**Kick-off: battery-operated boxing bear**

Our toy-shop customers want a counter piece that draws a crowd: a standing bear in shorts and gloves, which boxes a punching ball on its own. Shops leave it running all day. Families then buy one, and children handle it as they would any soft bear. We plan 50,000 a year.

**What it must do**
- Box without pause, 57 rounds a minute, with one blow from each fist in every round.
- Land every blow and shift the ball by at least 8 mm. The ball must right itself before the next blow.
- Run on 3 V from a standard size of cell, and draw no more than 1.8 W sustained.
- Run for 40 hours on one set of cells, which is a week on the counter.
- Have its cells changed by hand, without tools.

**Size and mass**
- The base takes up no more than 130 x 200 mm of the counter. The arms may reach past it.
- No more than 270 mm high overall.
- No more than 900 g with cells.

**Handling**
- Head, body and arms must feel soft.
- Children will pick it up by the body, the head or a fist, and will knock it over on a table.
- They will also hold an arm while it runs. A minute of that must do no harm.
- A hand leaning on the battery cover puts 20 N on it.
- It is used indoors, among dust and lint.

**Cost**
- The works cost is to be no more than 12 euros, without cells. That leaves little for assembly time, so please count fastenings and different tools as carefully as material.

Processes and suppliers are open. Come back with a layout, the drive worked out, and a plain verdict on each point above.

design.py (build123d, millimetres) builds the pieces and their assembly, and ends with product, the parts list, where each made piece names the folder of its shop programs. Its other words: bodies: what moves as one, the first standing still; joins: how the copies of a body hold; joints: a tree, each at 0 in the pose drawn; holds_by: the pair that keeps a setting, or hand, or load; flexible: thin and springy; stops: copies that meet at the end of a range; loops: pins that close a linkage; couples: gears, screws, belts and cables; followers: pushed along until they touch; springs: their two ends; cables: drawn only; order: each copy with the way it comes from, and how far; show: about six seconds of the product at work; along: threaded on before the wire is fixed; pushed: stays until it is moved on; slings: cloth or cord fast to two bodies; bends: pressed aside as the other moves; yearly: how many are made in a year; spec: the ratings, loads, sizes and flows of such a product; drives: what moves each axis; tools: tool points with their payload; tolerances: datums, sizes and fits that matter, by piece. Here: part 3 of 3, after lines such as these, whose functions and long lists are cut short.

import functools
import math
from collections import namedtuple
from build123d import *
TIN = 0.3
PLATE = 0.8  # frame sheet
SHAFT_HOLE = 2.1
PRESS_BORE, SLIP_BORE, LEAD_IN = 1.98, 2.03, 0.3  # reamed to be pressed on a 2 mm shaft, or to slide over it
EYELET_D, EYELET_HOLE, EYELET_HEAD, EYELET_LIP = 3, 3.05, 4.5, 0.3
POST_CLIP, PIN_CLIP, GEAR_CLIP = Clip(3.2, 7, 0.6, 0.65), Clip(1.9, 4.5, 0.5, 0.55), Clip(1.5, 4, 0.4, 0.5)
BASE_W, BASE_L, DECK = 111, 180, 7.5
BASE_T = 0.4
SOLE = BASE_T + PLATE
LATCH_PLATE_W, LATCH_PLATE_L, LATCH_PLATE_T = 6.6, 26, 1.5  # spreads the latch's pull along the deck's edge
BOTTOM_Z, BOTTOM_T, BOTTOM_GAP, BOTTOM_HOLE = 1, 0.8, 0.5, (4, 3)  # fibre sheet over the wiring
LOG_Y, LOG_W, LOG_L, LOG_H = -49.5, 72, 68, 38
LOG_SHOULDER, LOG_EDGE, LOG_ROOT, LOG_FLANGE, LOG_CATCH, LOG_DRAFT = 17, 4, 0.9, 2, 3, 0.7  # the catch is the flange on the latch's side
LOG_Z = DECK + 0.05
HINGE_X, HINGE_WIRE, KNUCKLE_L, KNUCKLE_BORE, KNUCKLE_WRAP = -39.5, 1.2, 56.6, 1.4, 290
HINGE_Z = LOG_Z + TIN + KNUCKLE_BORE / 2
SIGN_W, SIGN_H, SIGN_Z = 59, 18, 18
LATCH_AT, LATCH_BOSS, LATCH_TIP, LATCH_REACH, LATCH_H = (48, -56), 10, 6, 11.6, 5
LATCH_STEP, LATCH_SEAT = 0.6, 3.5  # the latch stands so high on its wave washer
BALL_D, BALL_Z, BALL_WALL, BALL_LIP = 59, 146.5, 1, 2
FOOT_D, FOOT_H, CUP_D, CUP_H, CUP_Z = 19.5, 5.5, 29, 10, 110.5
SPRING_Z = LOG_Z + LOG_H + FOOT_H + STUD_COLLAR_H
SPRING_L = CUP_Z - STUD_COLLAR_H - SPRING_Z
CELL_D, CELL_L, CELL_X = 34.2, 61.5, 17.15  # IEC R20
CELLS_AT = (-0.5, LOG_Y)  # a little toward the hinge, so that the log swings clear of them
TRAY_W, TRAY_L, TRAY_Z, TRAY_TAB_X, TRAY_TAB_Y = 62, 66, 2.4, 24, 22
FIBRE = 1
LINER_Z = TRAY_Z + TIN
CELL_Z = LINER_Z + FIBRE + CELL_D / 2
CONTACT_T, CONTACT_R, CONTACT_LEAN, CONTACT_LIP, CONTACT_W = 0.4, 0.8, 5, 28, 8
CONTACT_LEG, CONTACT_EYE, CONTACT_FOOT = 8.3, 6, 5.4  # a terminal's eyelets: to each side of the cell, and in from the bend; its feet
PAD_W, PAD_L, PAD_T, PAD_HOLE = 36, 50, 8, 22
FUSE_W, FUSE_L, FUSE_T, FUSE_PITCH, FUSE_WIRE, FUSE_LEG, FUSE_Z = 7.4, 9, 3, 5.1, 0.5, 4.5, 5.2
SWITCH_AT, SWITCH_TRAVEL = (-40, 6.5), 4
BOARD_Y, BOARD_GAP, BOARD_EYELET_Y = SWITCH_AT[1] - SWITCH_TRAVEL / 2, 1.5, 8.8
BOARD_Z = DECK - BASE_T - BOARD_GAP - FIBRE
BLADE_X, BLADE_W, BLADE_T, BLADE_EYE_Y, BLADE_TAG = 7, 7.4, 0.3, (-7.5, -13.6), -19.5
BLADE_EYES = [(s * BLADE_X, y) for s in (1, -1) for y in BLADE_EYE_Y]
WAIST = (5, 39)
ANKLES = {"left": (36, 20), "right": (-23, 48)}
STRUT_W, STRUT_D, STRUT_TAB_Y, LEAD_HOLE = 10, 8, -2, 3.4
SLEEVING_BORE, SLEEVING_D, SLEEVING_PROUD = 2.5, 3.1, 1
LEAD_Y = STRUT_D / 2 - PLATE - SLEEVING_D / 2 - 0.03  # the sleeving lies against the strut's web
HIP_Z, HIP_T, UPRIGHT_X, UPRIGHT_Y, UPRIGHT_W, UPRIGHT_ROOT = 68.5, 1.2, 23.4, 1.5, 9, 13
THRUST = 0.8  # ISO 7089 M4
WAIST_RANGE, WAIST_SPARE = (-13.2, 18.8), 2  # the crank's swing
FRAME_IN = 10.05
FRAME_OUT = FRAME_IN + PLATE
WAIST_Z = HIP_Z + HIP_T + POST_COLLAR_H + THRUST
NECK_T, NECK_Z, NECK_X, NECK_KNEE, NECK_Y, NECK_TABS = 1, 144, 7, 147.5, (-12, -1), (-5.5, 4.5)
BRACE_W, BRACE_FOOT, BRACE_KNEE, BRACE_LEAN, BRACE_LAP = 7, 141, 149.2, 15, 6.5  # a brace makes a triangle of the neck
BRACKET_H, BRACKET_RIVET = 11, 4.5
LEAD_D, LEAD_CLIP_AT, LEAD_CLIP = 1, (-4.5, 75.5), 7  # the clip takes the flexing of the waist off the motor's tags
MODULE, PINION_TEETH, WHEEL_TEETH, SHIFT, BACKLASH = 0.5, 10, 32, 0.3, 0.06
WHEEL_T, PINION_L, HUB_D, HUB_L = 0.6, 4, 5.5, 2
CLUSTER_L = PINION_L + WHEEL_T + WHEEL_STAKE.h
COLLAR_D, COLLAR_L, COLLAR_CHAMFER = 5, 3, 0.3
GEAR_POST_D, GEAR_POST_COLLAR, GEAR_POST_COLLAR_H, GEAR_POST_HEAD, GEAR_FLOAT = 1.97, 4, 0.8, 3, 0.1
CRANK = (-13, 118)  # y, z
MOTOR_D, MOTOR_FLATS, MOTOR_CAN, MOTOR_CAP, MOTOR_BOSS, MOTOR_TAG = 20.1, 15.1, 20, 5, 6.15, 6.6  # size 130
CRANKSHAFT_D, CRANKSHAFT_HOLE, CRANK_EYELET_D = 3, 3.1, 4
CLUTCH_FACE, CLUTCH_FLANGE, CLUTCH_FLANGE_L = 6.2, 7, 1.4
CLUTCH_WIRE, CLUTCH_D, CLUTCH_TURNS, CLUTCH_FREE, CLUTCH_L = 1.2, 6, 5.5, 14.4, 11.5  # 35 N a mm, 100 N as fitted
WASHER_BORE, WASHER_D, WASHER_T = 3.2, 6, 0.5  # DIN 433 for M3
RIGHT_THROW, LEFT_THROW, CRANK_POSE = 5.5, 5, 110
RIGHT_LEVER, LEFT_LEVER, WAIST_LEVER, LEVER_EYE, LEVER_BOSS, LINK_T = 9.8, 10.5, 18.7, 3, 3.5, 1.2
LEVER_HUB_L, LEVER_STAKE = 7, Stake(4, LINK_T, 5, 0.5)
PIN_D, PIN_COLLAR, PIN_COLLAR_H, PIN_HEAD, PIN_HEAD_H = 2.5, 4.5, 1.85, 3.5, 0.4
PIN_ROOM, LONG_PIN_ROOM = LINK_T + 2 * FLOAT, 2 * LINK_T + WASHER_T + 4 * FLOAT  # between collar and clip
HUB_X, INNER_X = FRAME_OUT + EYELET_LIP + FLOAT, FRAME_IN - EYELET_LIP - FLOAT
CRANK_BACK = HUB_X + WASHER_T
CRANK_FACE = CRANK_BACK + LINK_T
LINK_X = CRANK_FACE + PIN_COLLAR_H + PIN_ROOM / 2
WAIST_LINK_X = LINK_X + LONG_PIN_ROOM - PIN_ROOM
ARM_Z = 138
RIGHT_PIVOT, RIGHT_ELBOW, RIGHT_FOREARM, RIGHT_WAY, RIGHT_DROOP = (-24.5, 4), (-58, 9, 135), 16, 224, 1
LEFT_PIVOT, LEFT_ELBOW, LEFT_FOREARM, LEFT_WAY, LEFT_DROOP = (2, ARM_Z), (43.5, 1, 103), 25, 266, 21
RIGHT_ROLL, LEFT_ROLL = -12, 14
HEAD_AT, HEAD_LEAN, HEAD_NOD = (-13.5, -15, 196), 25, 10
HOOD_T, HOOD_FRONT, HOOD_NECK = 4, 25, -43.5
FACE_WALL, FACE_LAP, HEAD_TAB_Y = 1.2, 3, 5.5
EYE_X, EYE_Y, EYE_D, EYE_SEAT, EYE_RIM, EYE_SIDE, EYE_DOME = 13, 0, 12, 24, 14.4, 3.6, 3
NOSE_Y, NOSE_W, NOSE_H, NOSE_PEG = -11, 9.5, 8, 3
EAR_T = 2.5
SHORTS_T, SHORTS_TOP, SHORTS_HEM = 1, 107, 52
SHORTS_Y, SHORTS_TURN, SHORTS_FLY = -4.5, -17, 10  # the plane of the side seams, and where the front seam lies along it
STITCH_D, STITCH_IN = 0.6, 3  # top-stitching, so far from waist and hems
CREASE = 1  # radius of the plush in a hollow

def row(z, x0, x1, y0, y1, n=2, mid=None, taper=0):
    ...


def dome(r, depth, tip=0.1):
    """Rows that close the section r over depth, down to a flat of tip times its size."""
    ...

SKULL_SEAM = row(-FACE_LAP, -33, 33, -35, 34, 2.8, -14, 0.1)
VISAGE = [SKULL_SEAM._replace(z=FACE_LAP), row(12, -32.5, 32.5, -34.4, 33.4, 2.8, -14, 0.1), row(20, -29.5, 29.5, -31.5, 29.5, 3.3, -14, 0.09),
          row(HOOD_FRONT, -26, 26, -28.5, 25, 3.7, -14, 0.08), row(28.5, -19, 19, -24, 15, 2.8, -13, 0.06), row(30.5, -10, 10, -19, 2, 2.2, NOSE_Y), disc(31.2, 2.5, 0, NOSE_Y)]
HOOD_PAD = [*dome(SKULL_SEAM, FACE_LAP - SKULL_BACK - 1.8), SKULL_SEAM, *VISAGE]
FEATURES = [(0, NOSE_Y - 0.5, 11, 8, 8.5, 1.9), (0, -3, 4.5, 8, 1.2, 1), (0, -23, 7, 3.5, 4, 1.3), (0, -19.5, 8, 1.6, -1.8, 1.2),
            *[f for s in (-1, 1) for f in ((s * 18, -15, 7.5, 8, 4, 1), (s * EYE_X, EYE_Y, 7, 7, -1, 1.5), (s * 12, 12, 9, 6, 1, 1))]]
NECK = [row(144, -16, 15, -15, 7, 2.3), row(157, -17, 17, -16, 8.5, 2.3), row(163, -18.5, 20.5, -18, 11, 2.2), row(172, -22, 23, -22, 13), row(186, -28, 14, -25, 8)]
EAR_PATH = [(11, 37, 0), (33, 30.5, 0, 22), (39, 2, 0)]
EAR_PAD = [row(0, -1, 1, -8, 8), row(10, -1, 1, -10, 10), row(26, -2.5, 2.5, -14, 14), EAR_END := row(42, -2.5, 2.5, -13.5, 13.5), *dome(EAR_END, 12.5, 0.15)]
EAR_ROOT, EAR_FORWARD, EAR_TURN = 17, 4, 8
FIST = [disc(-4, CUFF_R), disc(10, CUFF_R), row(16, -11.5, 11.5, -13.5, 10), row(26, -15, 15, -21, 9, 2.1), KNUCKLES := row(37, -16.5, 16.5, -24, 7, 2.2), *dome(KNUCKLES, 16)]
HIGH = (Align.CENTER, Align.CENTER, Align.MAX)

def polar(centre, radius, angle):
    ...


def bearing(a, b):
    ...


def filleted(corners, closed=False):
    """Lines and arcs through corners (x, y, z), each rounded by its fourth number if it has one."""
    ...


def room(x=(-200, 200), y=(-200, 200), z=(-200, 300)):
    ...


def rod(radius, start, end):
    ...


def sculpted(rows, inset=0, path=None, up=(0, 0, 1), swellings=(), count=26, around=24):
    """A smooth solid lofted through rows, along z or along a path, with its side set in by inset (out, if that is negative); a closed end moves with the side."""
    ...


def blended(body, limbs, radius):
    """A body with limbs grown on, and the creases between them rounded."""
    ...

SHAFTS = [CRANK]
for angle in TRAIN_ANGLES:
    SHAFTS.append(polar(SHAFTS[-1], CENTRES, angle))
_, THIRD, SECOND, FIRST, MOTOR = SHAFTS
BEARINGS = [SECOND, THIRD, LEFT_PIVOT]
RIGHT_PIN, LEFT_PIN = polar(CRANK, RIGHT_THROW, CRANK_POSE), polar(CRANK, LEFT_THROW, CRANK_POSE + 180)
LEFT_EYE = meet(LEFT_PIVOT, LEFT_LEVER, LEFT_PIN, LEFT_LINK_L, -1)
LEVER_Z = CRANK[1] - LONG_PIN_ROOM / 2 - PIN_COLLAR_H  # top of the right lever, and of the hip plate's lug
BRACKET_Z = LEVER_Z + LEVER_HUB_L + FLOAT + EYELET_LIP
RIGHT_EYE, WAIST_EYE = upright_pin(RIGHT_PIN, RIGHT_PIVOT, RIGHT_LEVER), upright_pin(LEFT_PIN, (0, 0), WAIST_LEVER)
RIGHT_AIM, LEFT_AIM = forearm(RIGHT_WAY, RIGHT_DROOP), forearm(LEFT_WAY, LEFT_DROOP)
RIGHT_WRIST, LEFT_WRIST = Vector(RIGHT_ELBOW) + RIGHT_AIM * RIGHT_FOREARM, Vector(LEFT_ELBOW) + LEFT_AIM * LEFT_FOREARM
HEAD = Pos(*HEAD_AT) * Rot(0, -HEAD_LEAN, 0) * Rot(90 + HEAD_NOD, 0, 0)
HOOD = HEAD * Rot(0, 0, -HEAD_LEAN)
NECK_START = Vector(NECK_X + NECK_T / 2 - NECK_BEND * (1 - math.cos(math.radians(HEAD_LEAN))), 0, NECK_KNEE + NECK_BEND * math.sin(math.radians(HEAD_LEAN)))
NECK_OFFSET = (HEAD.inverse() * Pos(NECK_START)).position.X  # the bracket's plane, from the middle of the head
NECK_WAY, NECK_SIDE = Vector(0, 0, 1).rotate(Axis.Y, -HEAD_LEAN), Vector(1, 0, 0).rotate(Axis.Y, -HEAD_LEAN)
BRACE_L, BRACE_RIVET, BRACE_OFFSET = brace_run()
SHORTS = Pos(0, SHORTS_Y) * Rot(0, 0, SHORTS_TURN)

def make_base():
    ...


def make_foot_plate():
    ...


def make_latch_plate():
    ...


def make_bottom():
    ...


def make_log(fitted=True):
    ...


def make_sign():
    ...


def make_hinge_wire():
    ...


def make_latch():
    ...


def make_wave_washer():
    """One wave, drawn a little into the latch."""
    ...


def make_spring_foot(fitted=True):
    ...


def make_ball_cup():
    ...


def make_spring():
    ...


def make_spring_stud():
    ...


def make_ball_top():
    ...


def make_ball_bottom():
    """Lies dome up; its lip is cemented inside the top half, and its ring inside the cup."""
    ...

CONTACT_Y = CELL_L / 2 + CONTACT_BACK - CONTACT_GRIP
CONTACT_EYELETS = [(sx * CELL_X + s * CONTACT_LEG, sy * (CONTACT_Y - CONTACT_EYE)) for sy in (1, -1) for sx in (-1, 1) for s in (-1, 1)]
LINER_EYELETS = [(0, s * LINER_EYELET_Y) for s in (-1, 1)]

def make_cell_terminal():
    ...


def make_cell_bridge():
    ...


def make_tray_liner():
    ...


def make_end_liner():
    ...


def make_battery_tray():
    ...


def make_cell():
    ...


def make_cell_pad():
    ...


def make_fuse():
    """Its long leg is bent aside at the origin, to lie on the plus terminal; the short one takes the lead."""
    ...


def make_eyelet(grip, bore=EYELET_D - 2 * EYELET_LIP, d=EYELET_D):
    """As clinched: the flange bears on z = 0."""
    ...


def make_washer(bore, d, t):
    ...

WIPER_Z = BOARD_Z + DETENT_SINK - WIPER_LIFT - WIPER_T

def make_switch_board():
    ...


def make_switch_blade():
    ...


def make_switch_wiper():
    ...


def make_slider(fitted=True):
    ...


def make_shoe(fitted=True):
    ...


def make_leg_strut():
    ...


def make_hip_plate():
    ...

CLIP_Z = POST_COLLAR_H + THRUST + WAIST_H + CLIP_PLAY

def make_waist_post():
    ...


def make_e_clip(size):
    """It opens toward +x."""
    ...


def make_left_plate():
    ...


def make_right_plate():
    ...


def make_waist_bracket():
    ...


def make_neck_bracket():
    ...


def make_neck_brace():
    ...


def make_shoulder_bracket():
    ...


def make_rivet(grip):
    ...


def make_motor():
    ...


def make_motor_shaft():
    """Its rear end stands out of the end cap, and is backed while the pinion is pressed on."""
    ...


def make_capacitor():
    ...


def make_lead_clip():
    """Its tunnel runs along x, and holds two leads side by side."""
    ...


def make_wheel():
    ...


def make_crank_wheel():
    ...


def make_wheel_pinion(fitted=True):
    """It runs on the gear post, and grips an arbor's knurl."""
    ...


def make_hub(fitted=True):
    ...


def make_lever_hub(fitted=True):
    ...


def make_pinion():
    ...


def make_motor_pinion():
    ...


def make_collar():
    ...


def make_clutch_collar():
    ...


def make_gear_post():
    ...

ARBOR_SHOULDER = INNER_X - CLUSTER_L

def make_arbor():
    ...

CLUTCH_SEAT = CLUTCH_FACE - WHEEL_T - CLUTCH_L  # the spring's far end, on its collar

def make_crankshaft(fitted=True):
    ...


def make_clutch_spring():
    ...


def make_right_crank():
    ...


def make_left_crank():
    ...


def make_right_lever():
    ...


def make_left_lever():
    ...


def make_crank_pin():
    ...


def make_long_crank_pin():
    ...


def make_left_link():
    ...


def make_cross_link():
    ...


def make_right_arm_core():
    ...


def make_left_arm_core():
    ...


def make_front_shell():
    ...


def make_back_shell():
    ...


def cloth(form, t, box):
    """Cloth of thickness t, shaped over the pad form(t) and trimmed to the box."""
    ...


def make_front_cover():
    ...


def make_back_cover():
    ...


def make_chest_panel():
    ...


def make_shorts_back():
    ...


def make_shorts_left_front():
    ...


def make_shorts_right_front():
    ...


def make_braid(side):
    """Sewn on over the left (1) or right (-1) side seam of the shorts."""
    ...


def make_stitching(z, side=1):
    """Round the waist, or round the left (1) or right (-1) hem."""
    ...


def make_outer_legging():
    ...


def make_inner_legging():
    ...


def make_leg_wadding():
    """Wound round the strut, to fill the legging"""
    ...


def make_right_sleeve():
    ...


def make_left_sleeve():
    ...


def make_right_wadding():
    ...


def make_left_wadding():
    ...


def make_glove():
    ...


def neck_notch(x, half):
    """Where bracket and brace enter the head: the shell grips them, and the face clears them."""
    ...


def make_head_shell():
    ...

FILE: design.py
@functools.cache
def face_form(inset):
    return sculpted([SKULL_SEAM._replace(z=-6), *VISAGE[1:]], inset + TIN - 0.05, swellings=FEATURES, count=44, around=56)


EYES = [(s * EYE_X, EYE_Y) for s in (-1, 1)]


def eye_seats():
    return [Solid.make_cone(EYE_RIM / 2, EYE_RIM / 2 + 0.4, 16, Plane((*at, EYE_SEAT))).intersect(face_form(FACE_WALL / 2)).solid() for at in EYES]


def face_holes():
    bore = lambda at, d, z: Solid.make_cone(d / 2 + 0.1, d / 2 - 0.1, 20, Plane((*at, z)))
    return [*(bore(at, EYE_D + 0.05, EYE_SEAT - 4) for at in EYES), rod(NOSE_PEG / 2 + 0.08, (0, NOSE_Y, 30), (0, NOSE_Y, 46)), neck_notch((NECK_OFFSET + BRACE_OFFSET) / 2, (NECK_OFFSET - BRACE_OFFSET) / 2 + 2.5)]


def make_face_mask():
    seats, holes = eye_seats(), face_holes()
    with BuildPart() as face:
        add(face_form(0))
        split(bisect_by=Plane.XY)
        add(face_form(FACE_WALL).cut(*seats), mode=Mode.SUBTRACT)
        add(holes, mode=Mode.SUBTRACT)
    return face.part


def make_eye():
    """Set in from behind, against its flange."""
    r, side = EYE_D / 2, EYE_SIDE
    with BuildPart() as eye:
        with BuildSketch(Plane.XZ):
            with BuildLine():
                Polyline((r - 1.1, -1), (EYE_RIM / 2, -1), (EYE_RIM / 2, 0), (r, 0), (r - 0.06, side))
                TangentArc((0, side + EYE_DOME), (r - 0.06, side), tangent=(1, 0))
                Line((0, side + EYE_DOME), (0, side + EYE_DOME - 1.1))
                TangentArc((0, side + EYE_DOME - 1.1), (r - 1.2, side - 0.4), tangent=(1, 0))
                Line((r - 1.2, side - 0.4), (r - 1.1, -1))
            make_face()
        revolve(axis=Axis.Z)
    return eye.part


def make_nose():
    rim = row(0, -NOSE_W / 2, NOSE_W / 2, -NOSE_H / 2, NOSE_H / 2)
    with BuildPart() as nose:
        add(sculpted([rim, *dome(rim._replace(z=0.05), 2.2)], count=10, around=12))
        Cylinder(NOSE_PEG / 2, 2.5, align=HIGH)
    return nose.part


def hood_form(inset):
    """The head on its neck, which stands upright."""
    head = Rot(0, 0, HEAD_LEAN) * sculpted(HOOD_PAD, inset - HOOD_T, count=40, around=32)
    return blended(head, [HOOD.inverse() * sculpted(NECK, inset, count=14, around=16)], inset + CREASE)


HOOD_PANELS = {"front": (0, HOOD_FRONT), "back": (-50, 0)}


def make_front_hood():
    return cloth(hood_form, HOOD_T, room(y=(HOOD_NECK, 50), z=HOOD_PANELS["front"]))


def make_back_hood():
    return cloth(hood_form, HOOD_T, room(y=(HOOD_NECK, 50), z=HOOD_PANELS["back"]))


def ear_form(inset):
    return sculpted(EAR_PAD, inset - EAR_T, Wire(filleted(EAR_PATH)), count=40, around=64)


def make_ear():
    return cloth(ear_form, EAR_T, room(x=(EAR_ROOT, 200)))


# Places

BEAR = Pos(*WAIST, 0)
BOX = Pos(*CELLS_AT, 0)
STAND = Pos(0, LOG_Y, 0)
LID = Pos(0, LOG_Y, LOG_Z)
SWITCH = Pos(SWITCH_AT[0], BOARD_Y, 0)
LEAD_AT = (ANKLES["left"][0], ANKLES["left"][1] + LEAD_Y)
SLEEVING_Z = (DECK - SOLE - SLEEVING_PROUD, HIP_Z + HIP_T + SLEEVING_PROUD)
TERMINAL_Y = CELLS_AT[1] + CONTACT_Y + CONTACT_R + CONTACT_T
FUSE_AT = (CELLS_AT[0] - CELL_X + CONTACT_LEG - CONTACT_FOOT / 2 + 0.5, TERMINAL_Y - 0.05, FUSE_Z)
FLIP = Rot(180, 0, 0)
FACE = BEAR * HEAD
EARS = [Pos(0, 0, EAR_FORWARD) * Rot(0, turn, 0) for turn in (-EAR_TURN, 180 + EAR_TURN)]


def across(x, at, way=1, spin=0):
    """On a shaft across the bear at (y, z): the piece's z points to his left (1) or right (-1), and its x is turned by spin from +y toward +z."""
    return BEAR * Plane((x, *at), (0, *polar((0, 0), 1, spin)), (way, 0, 0)).location


def meshing(at, teeth, mate_at, mate_teeth, mate_spin=0):
    """The spin at which a gear's teeth fall between its mate's."""
    way = bearing(mate_at, at)
    return way + 180 + 180 / teeth + (way - mate_spin) * mate_teeth / teeth


def fist(wrist, aim, roll):
    return BEAR * Plane(wrist, Vector(0, 0, 1).cross(aim), aim).location * Rot(0, 0, roll)


if __name__ == "__main__":
    wheel, wheel_pinion, lever_hub, collar, arbor, cross_link = make_wheel(), make_wheel_pinion(), make_lever_hub(), make_collar(), make_arbor(), make_cross_link()
    crank_pin, long_pin, pin_clip, shaft_washer = make_crank_pin(), make_long_crank_pin(), make_e_clip(PIN_CLIP), make_washer(WASHER_BORE, WASHER_D, WASHER_T)
    bush, crank_bush = make_eyelet(PLATE, SHAFT_HOLE), make_eyelet(PLATE, CRANKSHAFT_HOLE, CRANK_EYELET_D)
    eyelet, contact_eyelet, board_eyelet, spacer = make_eyelet(FIBRE + TIN), make_eyelet(FIBRE + CONTACT_T), make_eyelet(BASE_T + BOARD_GAP + FIBRE), make_washer(3.2, 6, BOARD_GAP)
    shoe, strut, glove, ear, eye_insert = make_shoe(), make_leg_strut(), make_glove(), make_ear(), make_eye()
    outer_legging, inner_legging, leg_wadding, end_liner = make_outer_legging(), make_inner_legging(), make_leg_wadding(), make_end_liner()
    cell, terminal, blade, stud, rivet, foot_plate = make_cell(), make_cell_terminal(), make_switch_blade(), make_spring_stud(), make_rivet(2 * PLATE), make_foot_plate()
    post, on_post = across(-FRAME_OUT, FIRST, -1), GEAR_POST_COLLAR_H + GEAR_FLOAT
    first = post * Pos(0, 0, on_post)
    second = across(-HUB_X, SECOND, -1, meshing(SECOND, WHEEL_TEETH, FIRST, PINION_TEETH))
    third = across(ARBOR_SHOULDER, THIRD)
    crank = across(0, CRANK, 1, CRANK_POSE)
    left_lever = across(CRANK_FACE + LEVER_HUB_L, LEFT_PIVOT, -1, bearing(LEFT_PIVOT, LEFT_EYE))
    right_lever = BEAR * Pos(*RIGHT_PIVOT, LEVER_Z + LEVER_HUB_L) * Rot(0, 0, bearing(RIGHT_PIVOT, RIGHT_EYE)) * FLIP
    on_hub, on_lever_hub, on_pinion, motor = Pos(0, 0, HUB_L), Pos(0, 0, LEVER_HUB_L), Pos(0, 0, PINION_L), across(-FRAME_IN, MOTOR, -1, 90)
    pins = [across(-CRANK_FACE, RIGHT_PIN, -1, 90), across(CRANK_FACE, LEFT_EYE, 1, 90)]
    long_pins = [across(CRANK_FACE, LEFT_PIN, 1, 90), *(BEAR * Pos(*at, LEVER_Z) * Rot(0, 0, -90) for at in (RIGHT_EYE, WAIST_EYE))]
    bracket = across(-FRAME_OUT, (RIGHT_PIVOT[1], BRACKET_Z + BRACKET_H / 2), -1)
    contacts = BOX * Pos(0, 0, LINER_Z + FIBRE)
    legs = [Pos(*at, 0) * Rot(0, 0, turn) for at, turn in zip(ANKLES.values(), (0, 180))]
    nose_z = face_form(0).bounding_box().max.Z
    assembly = Compound(children=[
        Location((0, 0, 0)) * make_base(),  # Base-1
        *[Pos(*at, DECK - SOLE) * foot_plate for at in ANKLES.values()],  # Foot plate
        Pos(*LATCH_AT, DECK - BASE_T - LATCH_PLATE_T) * make_latch_plate(),  # Latch plate-1
        Pos(0, 0, BOTTOM_Z) * make_bottom(),  # Bottom-1
        BOX * Pos(0, 0, TRAY_Z) * make_battery_tray(),  # Battery tray-1
        BOX * Pos(0, 0, LINER_Z) * make_tray_liner(),  # Tray liner-1
        *[contacts * Pos(s * CELL_X, CONTACT_Y, 0) * terminal for s in (-1, 1)],  # Cell terminal
        contacts * Pos(0, -CONTACT_Y, 0) * Rot(0, 0, 180) * make_cell_bridge(),  # Cell bridge-1
        *[contacts * Pos(*at, CONTACT_T) * contact_eyelet for at in CONTACT_EYELETS],  # Contact eyelet
        *[contacts * Pos(*at, 0) * eyelet for at in LINER_EYELETS],  # Eyelet
        *[BOX * Pos(s * CELL_X, s * CELL_L / 2, CELL_Z) * Rot(s * 90, 0, 0) * cell for s in (-1, 1)],  # Cell
        Pos(*FUSE_AT) * make_fuse(),  # Fuse-1
        SWITCH * Pos(0, 0, BOARD_Z) * make_switch_board(),  # Switch board-1
        *[SWITCH * Pos(s * BLADE_X, 0, BOARD_Z - BLADE_T) * blade for s in (1, -1)],  # Switch blade
        *[SWITCH * Pos(*at, BOARD_Z + FIBRE) * eyelet for at in BLADE_EYES],  # Eyelet
        *[SWITCH * Pos(0, s * BOARD_EYELET_Y, BOARD_Z + FIBRE) * spacer for s in (-1, 1)],  # Board spacer
        *[SWITCH * Pos(0, s * BOARD_EYELET_Y, DECK) * board_eyelet for s in (-1, 1)],  # Board eyelet
        Pos(*SWITCH_AT, DECK) * make_slider(),  # Slider-1

        Pos(*SWITCH_AT, WIPER_Z) * make_switch_wiper(),  # Switch wiper-1
        Pos(*LATCH_AT, DECK) * make_wave_washer(),  # Wave washer-1
        Pos(*LATCH_AT, DECK) * make_latch(),  # Latch-1
        Pos(*LATCH_AT, DECK + LATCH_SEAT) * make_eyelet(LATCH_SEAT + BASE_T + LATCH_PLATE_T),  # Latch eyelet-1
        Pos(HINGE_X, LOG_Y, HINGE_Z) * make_hinge_wire(),  # Hinge wire-1
        LID * make_log(),  # Log-1
        LID * Pos(0, 0, LOG_H - TIN - PAD_T) * make_cell_pad(),  # Cell pad-1
        *[LID * Rot(0, 0, turn) * Pos(0, LOG_L / 2 - TIN, 0) * Rot(90 + LOG_DRAFT, 0, 0) * Pos(0, 0, 0.02) * end_liner for turn in (0, 180)],  # End liner
        LID * Pos(0, -LOG_L / 2, 0) * Rot(-90 - LOG_DRAFT, 0, 0) * Pos(0, -SIGN_Z, -TIN - 0.01) * make_sign(),  # Sign-1
        LID * Pos(0, 0, LOG_H) * make_spring_foot(),  # Spring foot-1
        LID * Pos(0, 0, LOG_H + FOOT_H) * stud,  # Spring stud-1
        STAND * Pos(0, 0, SPRING_Z) * make_spring(),  # Spring-1
        STAND * Pos(0, 0, CUP_Z + CUP_H) * FLIP * make_ball_cup(),  # Ball cup-1
        STAND * Pos(0, 0, CUP_Z) * FLIP * stud,  # Spring stud-2
        STAND * Pos(0, 0, BALL_Z) * FLIP * make_ball_bottom(),  # Ball bottom-1
        STAND * Pos(0, 0, BALL_Z) * make_ball_top(),  # Ball top-1
        *[Pos(*at, DECK) * shoe for at in ANKLES.values()],  # Shoe
        *[Pos(x, y + STRUT_D / 2, DECK) * Rot(90, 0, 0) * strut for x, y in ANKLES.values()],  # Leg strut
        *[place * leg_wadding for place in legs],  # Leg wadding
        *[place * outer_legging for place in legs],  # Outer legging
        *[place * inner_legging for place in legs],  # Inner legging
        BEAR * Pos(0, 0, HIP_Z) * make_hip_plate(),  # Hip plate-1
        Pos(*LEAD_AT, SLEEVING_Z[0]) * make_washer(SLEEVING_BORE, SLEEVING_D, SLEEVING_Z[1] - SLEEVING_Z[0]),  # Sleeving-1
        BEAR * Pos(0, 0, HIP_Z + HIP_T) * make_waist_post(),  # Waist post-1
        BEAR * Pos(0, 0, WAIST_Z - THRUST) * make_washer(4.3, 9, THRUST),  # Thrust washer-1
        BEAR * Pos(0, 0, HIP_Z + HIP_T + CLIP_Z + 0.02) * Rot(0, 0, -90) * make_e_clip(POST_CLIP),  # E-clip-1
        BEAR * Pos(0, 0, WAIST_Z) * Rot(0, 0, 90) * make_waist_bracket(),  # Waist bracket-1
        across(FRAME_IN, (0, 0)) * make_left_plate(),  # Left plate-1
        across(-FRAME_OUT, (0, 0)) * make_right_plate(),  # Right plate-1
        BEAR * Pos(0, 0, NECK_Z) * make_neck_bracket(),  # Neck bracket-1
        BEAR * Plane((-FRAME_OUT - NECK_T, NECK_TABS[0], BRACE_FOOT), (0, 0, 1), (1, 0, 0)).location * make_neck_brace(),  # Neck brace-1
        BEAR * Plane(NECK_START + Vector(0, NECK_TABS[0], 0) + NECK_WAY * BRACE_RIVET + NECK_SIDE * (NECK_T / 2), NECK_WAY, NECK_SIDE).location * make_rivet(2 * NECK_T),  # Neck rivet-1
        bracket * make_shoulder_bracket(),  # Shoulder bracket-1
        *[bracket * Pos(s * BRACKET_RIVET, 0, PLATE) * rivet for s in (-1, 1)],  # Rivet
        *[across(s * FRAME_OUT, at, s) * bush for s in (1, -1) for at in BEARINGS],  # Bearing eyelet
        *[BEAR * Pos(*RIGHT_PIVOT, z) * bush for z in (BRACKET_Z + PLATE, BRACKET_Z + BRACKET_H)],  # Bearing eyelet
        *[across(s * FRAME_OUT, CRANK, s) * crank_bush for s in (1, -1)],  # Crank eyelet
        motor * make_motor(),  # Motor-1
        motor * make_motor_shaft(),  # Motor shaft-1
        motor * Pos(0, 0, -MOTOR_CAN - MOTOR_CAP - 3.25) * make_capacitor(),  # Capacitor-1
        across(FRAME_OUT, LEAD_CLIP_AT) * make_lead_clip(),  # Lead clip-1
        across(-HUB_X - PINION_L / 2 - 0.3, MOTOR, -1, meshing(MOTOR, PINION_TEETH, FIRST, WHEEL_TEETH)) * make_motor_pinion(),  # Motor pinion-1
        post * make_gear_post(),  # Gear post-1
        first * Pos(0, 0, CLUSTER_L + GEAR_FLOAT + 0.02) * make_e_clip(GEAR_CLIP),  # Gear clip-1
        *[across(0, at) * arbor for at in (SECOND, THIRD)],  # Arbor
        across(ARBOR_SHOULDER, SECOND, 1, meshing(SECOND, PINION_TEETH, THIRD, WHEEL_TEETH)) * make_pinion(),  # Pinion-1
        second * make_hub(),  # Hub-1
        *[place * wheel_pinion for place in (first, third)],  # Wheel pinion
        *[place * wheel for place in (first * on_pinion, second * on_hub, third * on_pinion)],  # Wheel
        crank * make_crankshaft(),  # Crankshaft-1
        across(CLUTCH_FACE - WHEEL_T, CRANK, 1, meshing(CRANK, WHEEL_TEETH, THIRD, PINION_TEETH)) * make_crank_wheel(),  # Crank wheel-1
        across(CLUTCH_SEAT, CRANK) * make_clutch_spring(),  # Clutch spring-1
        across(CLUTCH_SEAT, CRANK, -1) * make_clutch_collar(),  # Clutch collar-1
        *[across(x, CRANK) * shaft_washer for x in (-CRANK_BACK, HUB_X)],  # Shaft washer
        crank * Pos(0, 0, -CRANK_FACE) * make_right_crank(),  # Right crank-1
        crank * Pos(0, 0, CRANK_BACK) * Rot(0, 0, 180) * make_left_crank(),  # Left crank-1
        *[place * lever_hub for place in (right_lever, left_lever)],  # Lever hub
        right_lever * on_lever_hub * make_right_lever(),  # Right lever-1
        left_lever * on_lever_hub * make_left_lever(),  # Left lever-1
        *[place * crank_pin for place in pins],  # Crank pin
        *[place * long_pin for place in long_pins],  # Long crank pin
        *[place * Pos(0, 0, PIN_COLLAR_H + PIN_ROOM + 0.02) * pin_clip for place in pins],  # Pin clip
        *[place * Pos(0, 0, PIN_COLLAR_H + LONG_PIN_ROOM + 0.02) * pin_clip for place in long_pins],  # Pin clip
        long_pins[0] * Pos(0, 0, PIN_COLLAR_H + PIN_ROOM) * make_washer(2.7, 5, WASHER_T),  # Washer-1
        across(-LINK_X - LINK_T / 2, RIGHT_PIN, 1, bearing(RIGHT_PIN, (RIGHT_EYE[1], CRANK[1]))) * cross_link,  # Cross link-1
        across(WAIST_LINK_X + LINK_T / 2, LEFT_PIN, -1, bearing(LEFT_PIN, (WAIST_EYE[1], CRANK[1]))) * cross_link,  # Cross link-2
        across(LINK_X - LINK_T / 2, LEFT_PIN, 1, bearing(LEFT_PIN, LEFT_EYE)) * make_left_link(),  # Left link-1
        BEAR * make_right_arm_core(),  # Right arm core-1
        BEAR * make_left_arm_core(),  # Left arm core-1
        BEAR * Pos(*RIGHT_PIVOT, BRACKET_Z + PLATE + EYELET_LIP + COLLAR_L + 0.02) * FLIP * collar,  # Collar-1
        across(INNER_X, LEFT_PIVOT, -1) * collar,  # Collar-2
        BEAR * make_front_shell(),  # Front shell-1
        BEAR * make_back_shell(),  # Back shell-1
        BEAR * make_front_cover(),  # Front cover-1
        BEAR * make_back_cover(),  # Back cover-1
        BEAR * make_chest_panel(),  # Chest panel-1
        BEAR * SHORTS * make_shorts_back(),  # Shorts back-1
        BEAR * SHORTS * make_shorts_left_front(),  # Shorts left front-1
        BEAR * SHORTS * make_shorts_right_front(),  # Shorts right front-1
        BEAR * SHORTS * make_braid(1),  # Left braid-1
        BEAR * SHORTS * make_braid(-1),  # Right braid-1
        BEAR * SHORTS * make_stitching(SHORTS_TOP - STITCH_IN),  # Waist stitching-1
        BEAR * SHORTS * make_stitching(SHORTS_HEM + STITCH_IN, 1),  # Left hem stitching-1
        BEAR * SHORTS * make_stitching(SHORTS_HEM + STITCH_IN, -1),  # Right hem stitching-1
        BEAR * make_right_wadding(),  # Right wadding-1
        BEAR * make_left_wadding(),  # Left wadding-1
        BEAR * make_right_sleeve(),  # Right sleeve-1
        BEAR * make_left_sleeve(),  # Left sleeve-1
        fist(RIGHT_WRIST, RIGHT_AIM, RIGHT_ROLL) * glove,  # Glove-1
        fist(LEFT_WRIST, LEFT_AIM, LEFT_ROLL) * glove,  # Glove-2
        FACE * make_head_shell(),  # Head shell-1
        FACE * make_face_mask(),  # Face mask-1
        *[FACE * Pos(*at, EYE_SEAT) * eye_insert for at in EYES],  # Eye
        FACE * Pos(0, NOSE_Y, nose_z) * make_nose(),  # Nose-1
        BEAR * HOOD * make_front_hood(),  # Front hood-1
        BEAR * HOOD * make_back_hood(),  # Back hood-1
        *[FACE * place * ear for place in EARS],  # Ear
    ])

PLUSH = "#c98a42 fabric"
STEEL, BRASS = "steel DC01", "brass C260"
HARD = "structural steel S355"


def made(material, finish, *names, **more):
    return {name: {"folder": name.lower().replace(" ", "_"), "material": material, "finish": finish, **more} for name in names}


def copies(name, *numbers):
    return [f"{name}-{n}" for n in numbers]


def in_bear(x, y, z):
    return [x + WAIST[0], y + WAIST[1], z]


def eyelet_unit(grip, grams):
    return {"bought": f"brass eyelet 3 mm, grips {grip}", "material": "brass", "finish": "brass", "grams": grams, "set": True}


def hinge(name, on, at, axis, **more):
    return {"name": name, "type": "hinge", "on": on, "moves": name, "at": list(at), "axis": list(axis), **more}


def put(names, way=None, travel=20, **more):
    return {"put": [names] if isinstance(names, str) else names, **({"from": list(way), "travel": travel} if way else {}), **more}


def group(name, *steps):
    return {"group": name, "steps": list(steps)}


def staked(name, bush, disc, way, *more):
    return group(name, put(bush), put(disc, way, 5), *more)


def lead(finish, *points):
    return {"d": LEAD_D, "finish": finish, "through": [[body, list(at), list(way)] for body, at, way in points]}


def up_the_leg(side):
    """The two motor leads lie side by side in the left strut, and loop under the torso shell to the clip."""
    apart, (clip_y, clip_z) = side * 0.55, LEAD_CLIP_AT
    x, y = LEAD_AT[0] + apart, LEAD_AT[1]
    tag = in_bear(MOTOR_CAN + MOTOR_CAP - FRAME_IN + 2, MOTOR[0] + 1, MOTOR[1] + side * MOTOR_TAG)
    return [("base", (x, y - 4, RUN_Z), BACK), *(("base", (x, y, z), UP) for z in SLEEVING_Z), ("base", in_bear(25, -16, 73.7 + apart), RIGHT),
            *(("torso", in_bear(FRAME_OUT + 1.1 + LEAD_D / 2, clip_y + s * LEAD_CLIP / 2, clip_z + apart), BACK) for s in (-1, 1)),
            ("torso", in_bear(16 + side, 3, clip_z + 6), UP), ("torso", tag, FRONT)]


def boxing(turns):
    """Right and left knock the ball aside in turn, and its spring rights it before the next blow."""
    marks = [{"crank": 360 * n + blow + after, **({"ball": 0} if after else {})} for n in range(turns) for blow in BLOWS for after in (0, REBOUND)] + [{"crank": 360 * turns}]
    return [{"move": b, "seconds": (b["crank"] - a["crank"]) / CRANK_SPEED, "steady": True} for a, b in zip([{"crank": 0}, *marks], marks)]


UP, DOWN, LEFT, RIGHT, BACK, FRONT = (0, 0, 1), (0, 0, -1), (1, 0, 0), (-1, 0, 0), (0, 1, 0), (0, -1, 0)
GAZE, NAPE = tuple(Plane(HEAD).z_dir), tuple(-Plane(HEAD).z_dir)
SEAT_WAY = Vector(BACK).rotate(Axis.Z, SHORTS_TURN)
SPRING_MIDDLE = (0, LOG_Y, SPRING_Z + SPRING_L / 2)
BALL_SWING, CRANK_SPEED = 39, 342  # degrees to each side; degrees a second
BLOWS, REBOUND = (125, 270), 45  # degrees of the crank: to where the right and the left glove draw back, and on until the ball is upright
STAGE = -WHEEL_TEETH / PINION_TEETH
RUN_Z = BOTTOM_Z + BOTTOM_T + 0.7  # the leads lie on the bottom sheet
TAGS = [(SWITCH_AT[0] + s * BLADE_X, BOARD_Y + BLADE_TAG + 1.5, BOARD_Z - BLADE_T - 0.3) for s in (1, -1)]
SHORTS_COPIES = [f"Shorts {panel}-1" for panel in ("back", "left front", "right front")]
STITCHINGS = [f"{where} stitching-1" for where in ("Waist", "Left hem", "Right hem")]
LEGGINGS = [[f"{half} legging-{n}" for half in ("Outer", "Inner")] for n in (1, 2)]

product = {
    "name": "Battery operated boxing bear toy",
    "yearly": 50000,
    "pieces": {
        **made(HARD, "#a6cf5e paint", "Base"),
        **made(STEEL, "#9a3524 paint", "Log", set=True),
        **made(STEEL, "#e6c71e paint", "Sign", set=True),
        **made(STEEL, "#2f8fc8 paint", "Spring foot", set=True),
        **made(STEEL, "#2f8fc8 paint", "Ball cup"),
        **made(STEEL, "black paint", "Shoe", set=True),
        **made(STEEL, "zinc steel", "Battery tray", set=True),
        **made("mild steel S235", "zinc steel", "Hinge wire", set=True),
        **made(HARD, "steel", "Foot plate", "Leg strut", "Left plate", "Right plate", "Waist bracket", "Neck bracket", set=True),
        **made(HARD, "steel", "Latch plate", "Hip plate", "Neck brace", "Shoulder bracket", "Wheel", "Crank wheel", "Right crank", "Left crank", "Right lever", "Left lever", "Cross link", "Left link"),
        **made(STEEL, "steel", "Front shell", "Back shell", "Head shell"),
        **made("spring steel", "steel", "Right arm core", "Left arm core", "Clutch spring"),
        **made("cold-heading steel C10C", "steel", "Waist post", "Gear post", "Crankshaft", "Spring stud", set=True),
        **made("cold-heading steel C10C", "steel", "Arbor"),
        **made(BRASS, "brass", "Hub", "Lever hub", "Wheel pinion", "Crank pin", "Long crank pin", set=True),
        **made(BRASS, "brass", "Pinion", "Motor pinion", "Collar", "Clutch collar", "Switch blade"),
        **made("phosphor bronze", "bronze", "Cell terminal", "Cell bridge", "Switch wiper", flexible=True),
        **made("card", "#7a3b2a card", "Tray liner", "End liner", "Switch board", "Bottom"),
        **made("foam", "dark grey foam", "Cell pad"),
        **made("spring steel", "tinned steel", "Spring"),
        **made("ABS", "#cf2233 plastic", "Slider", set=True),
        **made("ABS", "#f0ece0 plastic", "Latch"),
        **made("HIPS", "#c5244a plastic", "Ball top", "Ball bottom"),
        **made("PVC", "#f6c4ae plastic", "Face mask"),
        **made("PA6", "#2b5875 plastic", "Eye"),
        **made("PA6", "black plastic", "Nose"),
        **made("PVC", "#9e2238 plastic", "Glove"),
        **made("fabric", PLUSH, "Front cover", "Back cover", "Right sleeve", "Left sleeve", "Outer legging", "Inner legging", "Front hood", "Back hood", "Ear"),
        **made("fabric", "#ecd2a2 fabric", "Chest panel"),
        **made("fabric", "#2fb6cf fabric", "Shorts back", "Shorts left front", "Shorts right front"),
        "Motor": {"bought": "small brushed DC motor 130, 3 V, 7500 rpm", "material": "steel", "finish": "zinc steel", "grams": 16},
        "Motor shaft": {"bought": "small brushed DC motor 130, 3 V, 7500 rpm", "material": "steel", "finish": "steel", "grams": 0.9},
        "Capacitor": {"bought": "ceramic disc capacitor 100 nF 50 V", "material": "ceramic", "finish": "#c97a2a plastic", "grams": 0.15},
        "Fuse": {"bought": "resettable PTC fuse, radial, 16 V, holds 0.3 A, trips at 0.6 A", "material": "epoxy", "finish": "#d9b23a plastic", "grams": 0.3},
        "Lead clip": {"bought": "self-adhesive nylon wire clip 7 x 7", "material": "PA6", "finish": "white plastic", "grams": 0.1},
        "Cell": {"bought": "alkaline D cell LR20, 1.5 V, 15 Ah", "material": "steel", "finish": "#30343a paint", "grams": 135},
        "Eyelet": eyelet_unit(1.3, 0.07),
        "Contact eyelet": eyelet_unit(1.4, 0.07),
        "Board eyelet": eyelet_unit(2.9, 0.1),
        "Latch eyelet": eyelet_unit(5.4, 0.15),
        "Bearing eyelet": {**eyelet_unit(0.8, 0.08), "bought": "brass bearing eyelet, bore 2.1, grips 0.8"},
        "Crank eyelet": {**eyelet_unit(0.8, 0.12), "bought": "brass bearing eyelet, bore 3.1, grips 0.8"},
        "Board spacer": {"bought": "fibre washer 3.2 x 6 x 1.5", "material": "fibre", "finish": "#7a3b2a plastic", "grams": 0.04},
        "Washer": {"bought": "brass washer DIN 433, 2.7 x 5 x 0.5", "material": "brass", "finish": "brass", "grams": 0.06},
        "Shaft washer": {"bought": "steel washer DIN 433, 3.2 x 6 x 0.5", "material": "steel", "finish": "steel", "grams": 0.08},
        **{f"{where} stitching": {"bought": f"cotton top-stitching thread, {length} mm of seam", "material": "fabric", "finish": "#8fd8e4 fabric", "grams": 0.03} for where, length in (("Waist", 195), ("Left hem", 110), ("Right hem", 110))},
        **{f"{limb} wadding": {"bought": f"cotton wadding, strip 20 x 3, cut to {length}", "material": "felt", "finish": "#f0ece0 fabric", "grams": length * 0.0025} for limb, length in (("Leg", 240), ("Right", 240), ("Left", 480))},
        **{f"{side} braid": {"bought": "cotton piping cord 2.5 mm, cut to 50", "material": "fabric", "finish": "#e0a93c fabric", "grams": 0.1} for side in ("Left", "Right")},
        "Sleeving": {"bought": "PVC sleeving 2.5 x 0.3, cut to 65", "material": "PVC", "finish": "black plastic", "grams": 0.2},
        "Thrust washer": {"bought": "NYLON M4"},
        "Wave washer": {"bought": "light wave spring washer 3.2 x 9.5 x 0.2, free height 1.05, 50 N/mm", "material": "spring steel", "finish": "blackened steel", "grams": 0.1, "flexible": True},
        **{name: {"bought": f"DIN6799 {size.groove}"} for name, size in (("E-clip", POST_CLIP), ("Pin clip", PIN_CLIP), ("Gear clip", GEAR_CLIP))},
        "Rivet": {"bought": "RIVET 2x1.6"},
        "Neck rivet": {"bought": "RIVET 2x2"},
    },
    "bodies": {
        "base": ["Base-1"],
        "switch": ["Slider-1", "Switch wiper-1"],
        "latch": ["Latch-1"],
        "log": ["Log-1", "Cell pad-1", *copies("End liner", 1, 2), "Sign-1", "Spring foot-1", "Spring stud-1", "Spring-1"],
        "ball": ["Ball cup-1", "Spring stud-2", "Ball bottom-1", "Ball top-1"],
        "torso": ["Waist bracket-1", "Left plate-1", "Right plate-1", "Neck bracket-1", "Neck brace-1", "Neck rivet-1", "Shoulder bracket-1", *copies("Rivet", 1, 2),
                  *copies("Bearing eyelet", *range(1, 9)), *copies("Crank eyelet", 1, 2), "Gear post-1", "Gear clip-1", "Motor-1", "Capacitor-1", "Lead clip-1",
                  "Front shell-1", "Back shell-1", "Front cover-1", "Back cover-1", "Chest panel-1",
                  "Head shell-1", "Face mask-1", *copies("Eye", 1, 2), "Nose-1", "Front hood-1", "Back hood-1", *copies("Ear", 1, 2)],
        "rotor": ["Motor shaft-1", "Motor pinion-1"],
        "first gear": ["Wheel pinion-1", "Wheel-1"],
        "second arbor": ["Arbor-1", "Hub-1", "Wheel-2", "Pinion-1"],
        "third arbor": ["Arbor-2", "Wheel pinion-2", "Wheel-3"],
        "crank": ["Crankshaft-1", "Crank wheel-1", "Clutch spring-1", "Clutch collar-1", *copies("Shaft washer", 1, 2), "Right crank-1", "Left crank-1", "Crank pin-1", "Long crank pin-1", *copies("Pin clip", 1, 3), "Washer-1"],
        "right arm": ["Right arm core-1", "Collar-1", "Lever hub-1", "Right lever-1", "Long crank pin-2", "Pin clip-4", "Right wadding-1", "Right sleeve-1", "Glove-1"],
        "left arm": ["Left arm core-1", "Collar-2", "Lever hub-2", "Left lever-1", "Crank pin-2", "Pin clip-2", "Left wadding-1", "Left sleeve-1", "Glove-2"],
        "right link": ["Cross link-1"],
        "waist link": ["Cross link-2"],
        "left link": ["Left link-1"],
    },
    "joins": [
        # Folded tabs, peened tenons, clinched wire and spun heads; the tabs of the bottom, the shells and the motor are unfolded for a repair
        *[[name, "Base-1", "stake"] for name in ("Battery tray-1", "Hinge wire-1", *copies("Shoe", 1, 2), *copies("Leg strut", 1, 2))],
        *[[f"{name}-{n}", f"Foot plate-{n}", "stake"] for name in ("Shoe", "Leg strut") for n in (1, 2)],
        *[[name, "Bottom-1", "stake"] for name in ("Battery tray-1", *copies("Foot plate", 1, 2))],
        *[[name, "Hip plate-1", "stake"] for name in (*copies("Leg strut", 1, 2), "Waist post-1", "Long crank pin-3")],
        *[[name, "Log-1", "stake"] for name in ("Sign-1", "Spring foot-1")],
        *[[a, f"{side} plate-1", "stake"] for a in ("Waist bracket-1", "Neck bracket-1") for side in ("Left", "Right")],
        *[[f"{side} plate-1", b, "stake"] for side in ("Left", "Right") for b in ("Front shell-1", "Back shell-1")],
        ["Left plate-1", "Motor-1", "stake"], ["Neck bracket-1", "Head shell-1", "stake"], ["Slider-1", "Switch wiper-1", "stake"],
        ["Neck bracket-1", "Neck brace-1", "stake"], ["Gear post-1", "Right plate-1", "stake"], ["Spring stud-1", "Spring foot-1", "stake"], ["Spring stud-2", "Ball cup-1", "stake"],
        *[[a, b, "stake"] for a, b in zip(("Wheel pinion-1", "Hub-1", "Wheel pinion-2", *copies("Lever hub", 1, 2)), (*copies("Wheel", 1, 2, 3), "Right lever-1", "Left lever-1"))],
        *[["Crankshaft-1", f"{side} crank-1", "stake"] for side in ("Right", "Left")],
        ["Crank pin-1", "Right crank-1", "stake"], ["Crank pin-2", "Left lever-1", "stake"], ["Long crank pin-1", "Left crank-1", "stake"], ["Long crank pin-2", "Right lever-1", "stake"],
        # The crank wheel has no join: the clutch spring presses it on the shaft's flange, and it slips when an arm is held
        # The inner gears are pressed on knurls; the two fast ones, which carry under 10 mN m, on plain shafts
        ["Pinion-1", "Arbor-1", "press"], ["Wheel pinion-2", "Arbor-2", "press"], ["Motor pinion-1", "Motor shaft-1", "press"], ["Hub-1", "Arbor-1", "press"],
        # Collars are crimped on the arm cores, and the levers' hubs and the clutch collar into their flats
        *[[name, "Right arm core-1", "crimp"] for name in ("Lever hub-1", "Collar-1")],
        *[[name, "Left arm core-1", "crimp"] for name in ("Lever hub-2", "Collar-2")],
        ["Clutch collar-1", "Crankshaft-1", "crimp"],
        ["E-clip-1", "Waist post-1", "snap"], ["Gear clip-1", "Gear post-1", "snap"],
        *[[f"Pin clip-{n}", pin, "snap"] for n, pin in enumerate((*copies("Crank pin", 1, 2), *copies("Long crank pin", 1, 2, 3)), 1)],
        *[[name, "Tray liner-1", "rests"] for name in copies("Cell", 1, 2)],
        *[[name, "Spring-1", "solder"] for name in copies("Spring stud", 1, 2)],
        ["Capacitor-1", "Motor-1", "solder"], ["Fuse-1", "Cell terminal-1", "solder"],
        # Cement and thread
        *[[name, "Log-1", "glue"] for name in ("Cell pad-1", *copies("End liner", 1, 2))], ["Lead clip-1", "Left plate-1", "glue"], ["Sleeving-1", "Leg strut-1", "glue"],
        ["Ball top-1", "Ball bottom-1", "glue"], ["Ball cup-1", "Ball bottom-1", "glue"],
        *[[name, "Face mask-1", "glue"] for name in ("Head shell-1", "Eye-1", "Eye-2", "Nose-1", "Front hood-1")],
        ["Back hood-1", "Head shell-1", "glue"], ["Front hood-1", "Back hood-1", "sew"], *[[name, "Front hood-1", "sew"] for name in copies("Ear", 1, 2)],
        ["Front cover-1", "Front shell-1", "glue"], ["Back cover-1", "Back shell-1", "glue"], ["Front cover-1", "Back cover-1", "sew"], ["Chest panel-1", "Front cover-1", "sew"],
        *[[f"{side} {name}-1", f"{side} arm core-1", "glue"] for side in ("Right", "Left") for name in ("wadding", "sleeve")],
        ["Right sleeve-1", "Back cover-1", "sew"], ["Glove-1", "Right sleeve-1", "glue"], ["Glove-2", "Left sleeve-1", "glue"],
        *[join for n, (outer, inner) in enumerate(LEGGINGS, 1) for join in ([f"Leg wadding-{n}", f"Leg strut-{n}", "glue"], [outer, inner, "sew"], [outer, f"Shoe-{n}", "glue"])],
        *[["Shorts back-1", name, "sew"] for name in (*SHORTS_COPIES[1:], "Outer legging-2", "Back cover-1", "Left braid-1", "Right braid-1", *STITCHINGS)],
        [*SHORTS_COPIES[1:], "sew"], ["Shorts left front-1", "Outer legging-1", "sew"],
    ],
    # The cranks set the ranges of waist and shoulders. A forced arm springs its core before its link yields, and a forced waist meets the hip plate's notch.
    "joints": [
        {"name": "switch", "type": "slide", "on": "base", "moves": "switch", "at": [*SWITCH_AT, DECK], "axis": FRONT, "range": [0, SWITCH_TRAVEL], "holds_by": ["Switch wiper-1", "Switch board-1"]},
        hinge("latch", "base", (*LATCH_AT, DECK), UP, holds_by=["Wave washer-1", "Latch-1"]),
        hinge("log", "base", (HINGE_X, LOG_Y, HINGE_Z), FRONT, range=[0, 95], after={"latch": 90}, holds_by="hand"),
        hinge("ball", "log", SPRING_MIDDLE, BACK, range=[-BALL_SWING, BALL_SWING], flexes="Spring-1"),  # the spring bends any way
        {**hinge("waist", "base", (*WAIST, WAIST_Z), UP, range=list(WAIST_RANGE)), "moves": "torso"},
        *[hinge(name, "torso", in_bear(0, *at), RIGHT) for name, at in zip(("crank", "third arbor", "second arbor", "first gear", "rotor"), SHAFTS)],
        {**hinge("right shoulder", "torso", in_bear(*RIGHT_PIVOT, ARM_Z), UP, range=[-18.5, 50.5]), "moves": "right arm"},
        {**hinge("left shoulder", "torso", in_bear(0, *LEFT_PIVOT), RIGHT, range=[-4, 54.5]), "moves": "left arm"},
        hinge("left link", "crank", in_bear(LINK_X, *LEFT_PIN), RIGHT),
        hinge("right link", "crank", in_bear(-LINK_X, *RIGHT_PIN), RIGHT),
        hinge("waist link", "crank", in_bear(WAIST_LINK_X, *LEFT_PIN), RIGHT),
    ],
    "stops": [{"joint": "switch", "at": at, "between": ["Slider-1", "Base-1"]} for at in (0, SWITCH_TRAVEL)] + [{"joint": "log", "at": 0, "between": ["Log-1", "Base-1"]}],
    "loops": [
        {"between": ["left link", "left arm"], "at": in_bear(LINK_X, *LEFT_EYE), "axis": RIGHT},
        {"between": ["right link", "right arm"], "type": "slot", "at": in_bear(*RIGHT_EYE, CRANK[1]), "axis": UP, "along": LEFT},
        {"between": ["waist link", "base"], "type": "slot", "at": in_bear(*WAIST_EYE, CRANK[1]), "axis": UP, "along": LEFT},
    ],
    "couples": [
        {"follows": "third arbor", "drive": "crank", "ratio": STAGE, "between": ["Wheel pinion-2", "Crank wheel-1"]},
        {"follows": "second arbor", "drive": "third arbor", "ratio": STAGE, "between": ["Pinion-1", "Wheel-3"]},
        {"follows": "first gear", "drive": "second arbor", "ratio": STAGE, "between": ["Wheel pinion-1", "Wheel-2"]},
        {"follows": "rotor", "drive": "first gear", "ratio": STAGE, "between": ["Motor pinion-1", "Wheel-1"]},
    ],
    "followers": [{"joint": "ball", "between": ["Ball bottom-1", *copies("Glove", 1, 2)], "pushed": True}],
    "springs": [{"copy": "Clutch spring-1", "from": ["crank", in_bear(CLUTCH_SEAT, *CRANK)], "to": ["crank", in_bear(CLUTCH_SEAT + CLUTCH_L, *CRANK)]}],
    "bends": [*[["Switch wiper-1", name] for name in ("Switch board-1", *copies("Switch blade", 1, 2))], ["Wave washer-1", "Latch-1"]],
    "slings": [*[[name, "base", "torso"] for name in SHORTS_COPIES], ["Right sleeve-1", "right arm", "torso"]],
    # 0.6 mN m at 6000 rpm, through 105 : 1 at 60 %; the peak is where the clutch slips
    "drives": [{"joint": "crank", "by": ["Motor-1", "Motor shaft-1"], "rated": 0.038, "peak": 0.075, "speed": CRANK_SPEED}],
    "tools": [{"on": f"Glove-{n}", "at": list((place * Pos(0, 0, KNUCKLES.z)).position), "payload_kg": 0}
              for n, place in enumerate((fist(RIGHT_WRIST, RIGHT_AIM, RIGHT_ROLL), fist(LEFT_WRIST, LEFT_AIM, LEFT_ROLL)), 1)],
    # One rail: two D cells in series, 3 V, 0.25 A running and 0.4 A with the clutch slipping. Plus goes through a PTC fuse and the
    # slide switch, which is the only stop, to the motor; the third lead returns to minus. No driver, brake, encoder or sensor.
    "cables": [
        lead("red plastic", ("base", (FUSE_AT[0] - FUSE_PITCH, FUSE_AT[1] + FUSE_LEG * 0.7, FUSE_Z), RIGHT), ("base", TAGS[0], RIGHT)),
        lead("red plastic", ("base", TAGS[1], BACK), ("base", (SWITCH_AT[0], -7, RUN_Z), LEFT), ("base", (0, -2, RUN_Z), LEFT), ("base", (LEAD_AT[0] - 6, LEAD_AT[1] - 9, RUN_Z), LEFT), *up_the_leg(-1)),
        lead("blue plastic", ("base", (CELLS_AT[0] + CELL_X + CONTACT_LEG, TERMINAL_Y, FUSE_Z), BACK), *up_the_leg(1)),
    ],
    "order": [
        group("battery box", put("Tray liner-1"), put([*copies("Cell terminal", 1, 2), "Cell bridge-1"], UP), put(copies("Contact eyelet", *range(1, 9)), UP), put("Battery tray-1", DOWN), put(copies("Eyelet", 1, 2), UP), put("Fuse-1", BACK)),
        group("switch board", put("Switch board-1"), put(copies("Switch blade", 1, 2), DOWN), put(copies("Eyelet", 3, 4, 5, 6), UP)),
        group("ball", put("Ball bottom-1"), put("Ball top-1", UP)),
        group("spring", put("Spring-1"), put("Spring stud-1", DOWN), put("Spring stud-2", UP), put("Spring foot-1", DOWN), put("Ball cup-1", UP)),
        group("log", put("Hinge wire-1"), put("Log-1", DOWN, 45), put("Sign-1", FRONT), put("@spring", UP), put("Cell pad-1", DOWN, 45), put(copies("End liner", 1, 2), DOWN, 35)),
        staked("first gear", "Wheel pinion-1", "Wheel-1", RIGHT), staked("second gear", "Hub-1", "Wheel-2", RIGHT), staked("third gear", "Wheel pinion-2", "Wheel-3", LEFT),
        group("second arbor", put("Arbor-1"), put("Pinion-1", LEFT)), group("third arbor", put("Arbor-2"), put("@third gear", LEFT)),
        group("clutch", put("Crankshaft-1"), put("Crank wheel-1", RIGHT, 25), put("Clutch spring-1", RIGHT, 25), put("Clutch collar-1", RIGHT)),
        group("motor", put(["Motor-1", "Motor shaft-1"]), put("Motor pinion-1", RIGHT), put("Capacitor-1", LEFT)),
        group("right crank", put("Right crank-1"), put("Crank pin-1", RIGHT)), group("left crank", put("Left crank-1"), put("Long crank pin-1", LEFT)),
        staked("right lever", "Lever hub-1", "Right lever-1", DOWN, put("Long crank pin-2", UP), put("Cross link-1", UP), put("Pin clip-4", BACK)),
        staked("left lever", "Lever hub-2", "Left lever-1", RIGHT, put("Crank pin-2", LEFT)),
        group("left plate", put("Left plate-1"), put([*copies("Bearing eyelet", 1, 2, 3), "Crank eyelet-1"], LEFT)),
        group("shoulder", put("Shoulder bracket-1"), put("Bearing eyelet-7", DOWN), put("Bearing eyelet-8", UP)),

        group("mechanism", put("Right plate-1"), put([*copies("Bearing eyelet", 4, 5, 6), "Crank eyelet-2", "Gear post-1"], RIGHT), put("@shoulder", RIGHT), put(copies("Rivet", 1, 2), RIGHT),
              put(["Waist bracket-1", "Neck bracket-1"], LEFT, 35), put("@clutch", LEFT, 30), put("@third arbor", LEFT, 30), put("@second arbor", LEFT, 30), put("@left plate", LEFT, 30),
              put("Neck brace-1", RIGHT), put("Neck rivet-1", NECK_SIDE), put("@motor", LEFT, 40), put("Lead clip-1", LEFT),
              put("@second gear", RIGHT), put("@first gear", RIGHT), put("Gear clip-1", FRONT),
              put("Shaft washer-1", RIGHT), put("@right crank", RIGHT), put("Shaft washer-2", LEFT), put("@left crank", LEFT),
              put("Collar-2", BACK, 30), put("@left lever", LEFT), put("Left link-1", LEFT), put("Pin clip-2", DOWN, 10), put("Washer-1", LEFT), put("Cross link-2", LEFT), put("Pin clip-3", DOWN, 10), put("Left arm core-1", LEFT, 40),
              put("@right lever", RIGHT), put("Pin clip-1", DOWN, 10), put("Collar-1", RIGHT), put("Right arm core-1", UP, 30)),
        group("face", put("Face mask-1"), put(copies("Eye", 1, 2), NAPE, 40), put("Nose-1", GAZE)),
        group("left leg", put("Leg strut-1"), put("Sleeving-1", FRONT)),
        group("hips", put("Hip plate-1"), put(["Waist post-1", "Long crank pin-3"], UP)),
        put("Base-1"), put("@battery box", DOWN, 30), put(copies("Board spacer", 1, 2), DOWN), put("@switch board", DOWN), put(copies("Board eyelet", 1, 2), UP), put("Slider-1", UP), put("Switch wiper-1", DOWN),
        put("Cell-1", UP, 40), put("Cell-2", UP, 40), put("@log", UP, 40), put("Wave washer-1", UP), put("Latch-1", UP), put("Latch plate-1", DOWN), put("Latch eyelet-1", UP),
        put(copies("Foot plate", 1, 2), DOWN), put(copies("Shoe", 1, 2), UP), put("@left leg", UP, 30), put("Leg strut-2", UP, 30), put("@hips", UP), put("Thrust washer-1", UP),
        put("@mechanism", UP, 60), put("E-clip-1", BACK), put("Pin clip-5", BACK), put("Bottom-1", DOWN),
        put("Front shell-1", FRONT, 28), put("Back shell-1", BACK, 30), put("Head shell-1", NAPE, 45), put("@face", GAZE, 35),
        # The figure is dressed when it is built and has run
        *[put(f"Leg wadding-{n}", along=f"Leg strut-{n}") for n in (1, 2)], *[put(f"{side} wadding-1", along=f"{side} arm core-1") for side in ("Right", "Left")],
        put([LEGGINGS[0][1], LEGGINGS[1][0]], RIGHT, 18), put([LEGGINGS[0][0], LEGGINGS[1][1]], LEFT, 18),
        put("Back hood-1", NAPE, 40), put("Front hood-1", GAZE, 35), put(copies("Ear", 1, 2), UP),
        put("Back cover-1", BACK, 30), put("Front cover-1", FRONT, 28), put("Chest panel-1", FRONT, 10),
        put("Shorts back-1", SEAT_WAY, 35), *[put(name, -SEAT_WAY, 30) for name in SHORTS_COPIES[1:]], put(STITCHINGS, in_place="threaded"), put("Left braid-1", FRONT), put("Right braid-1", RIGHT),
        put("Right sleeve-1", along="Right arm core-1"), put("Left sleeve-1", along="Left arm core-1"), put("Glove-1", RIGHT_AIM, 25), put("Glove-2", LEFT_AIM, 25), put("@ball", UP),
    ],
    "show": [{"move": {"switch": SWITCH_TRAVEL}, "seconds": 0.5}, *boxing(5), {"move": {"switch": 0}, "seconds": 0.5}],
    # The teeth of a wheel pinion are hobbed on its reamed bore, and run true to it
    "tolerances": {"Wheel pinion": {"features": [{"at": [0, 0, PINION_L / 2], "d": SLIP_BORE, "size": "H7", "position": 0.08}]}},
    "spec": {"size": [None, BASE_L, 240], "grams": 770, "volts": 3, "watts": 1.8,
             "work": [{"drive": "crank", "by": "motor", "out": "right shoulder", "travel": 65, "newtons": 15, "rated": 38}]},
}
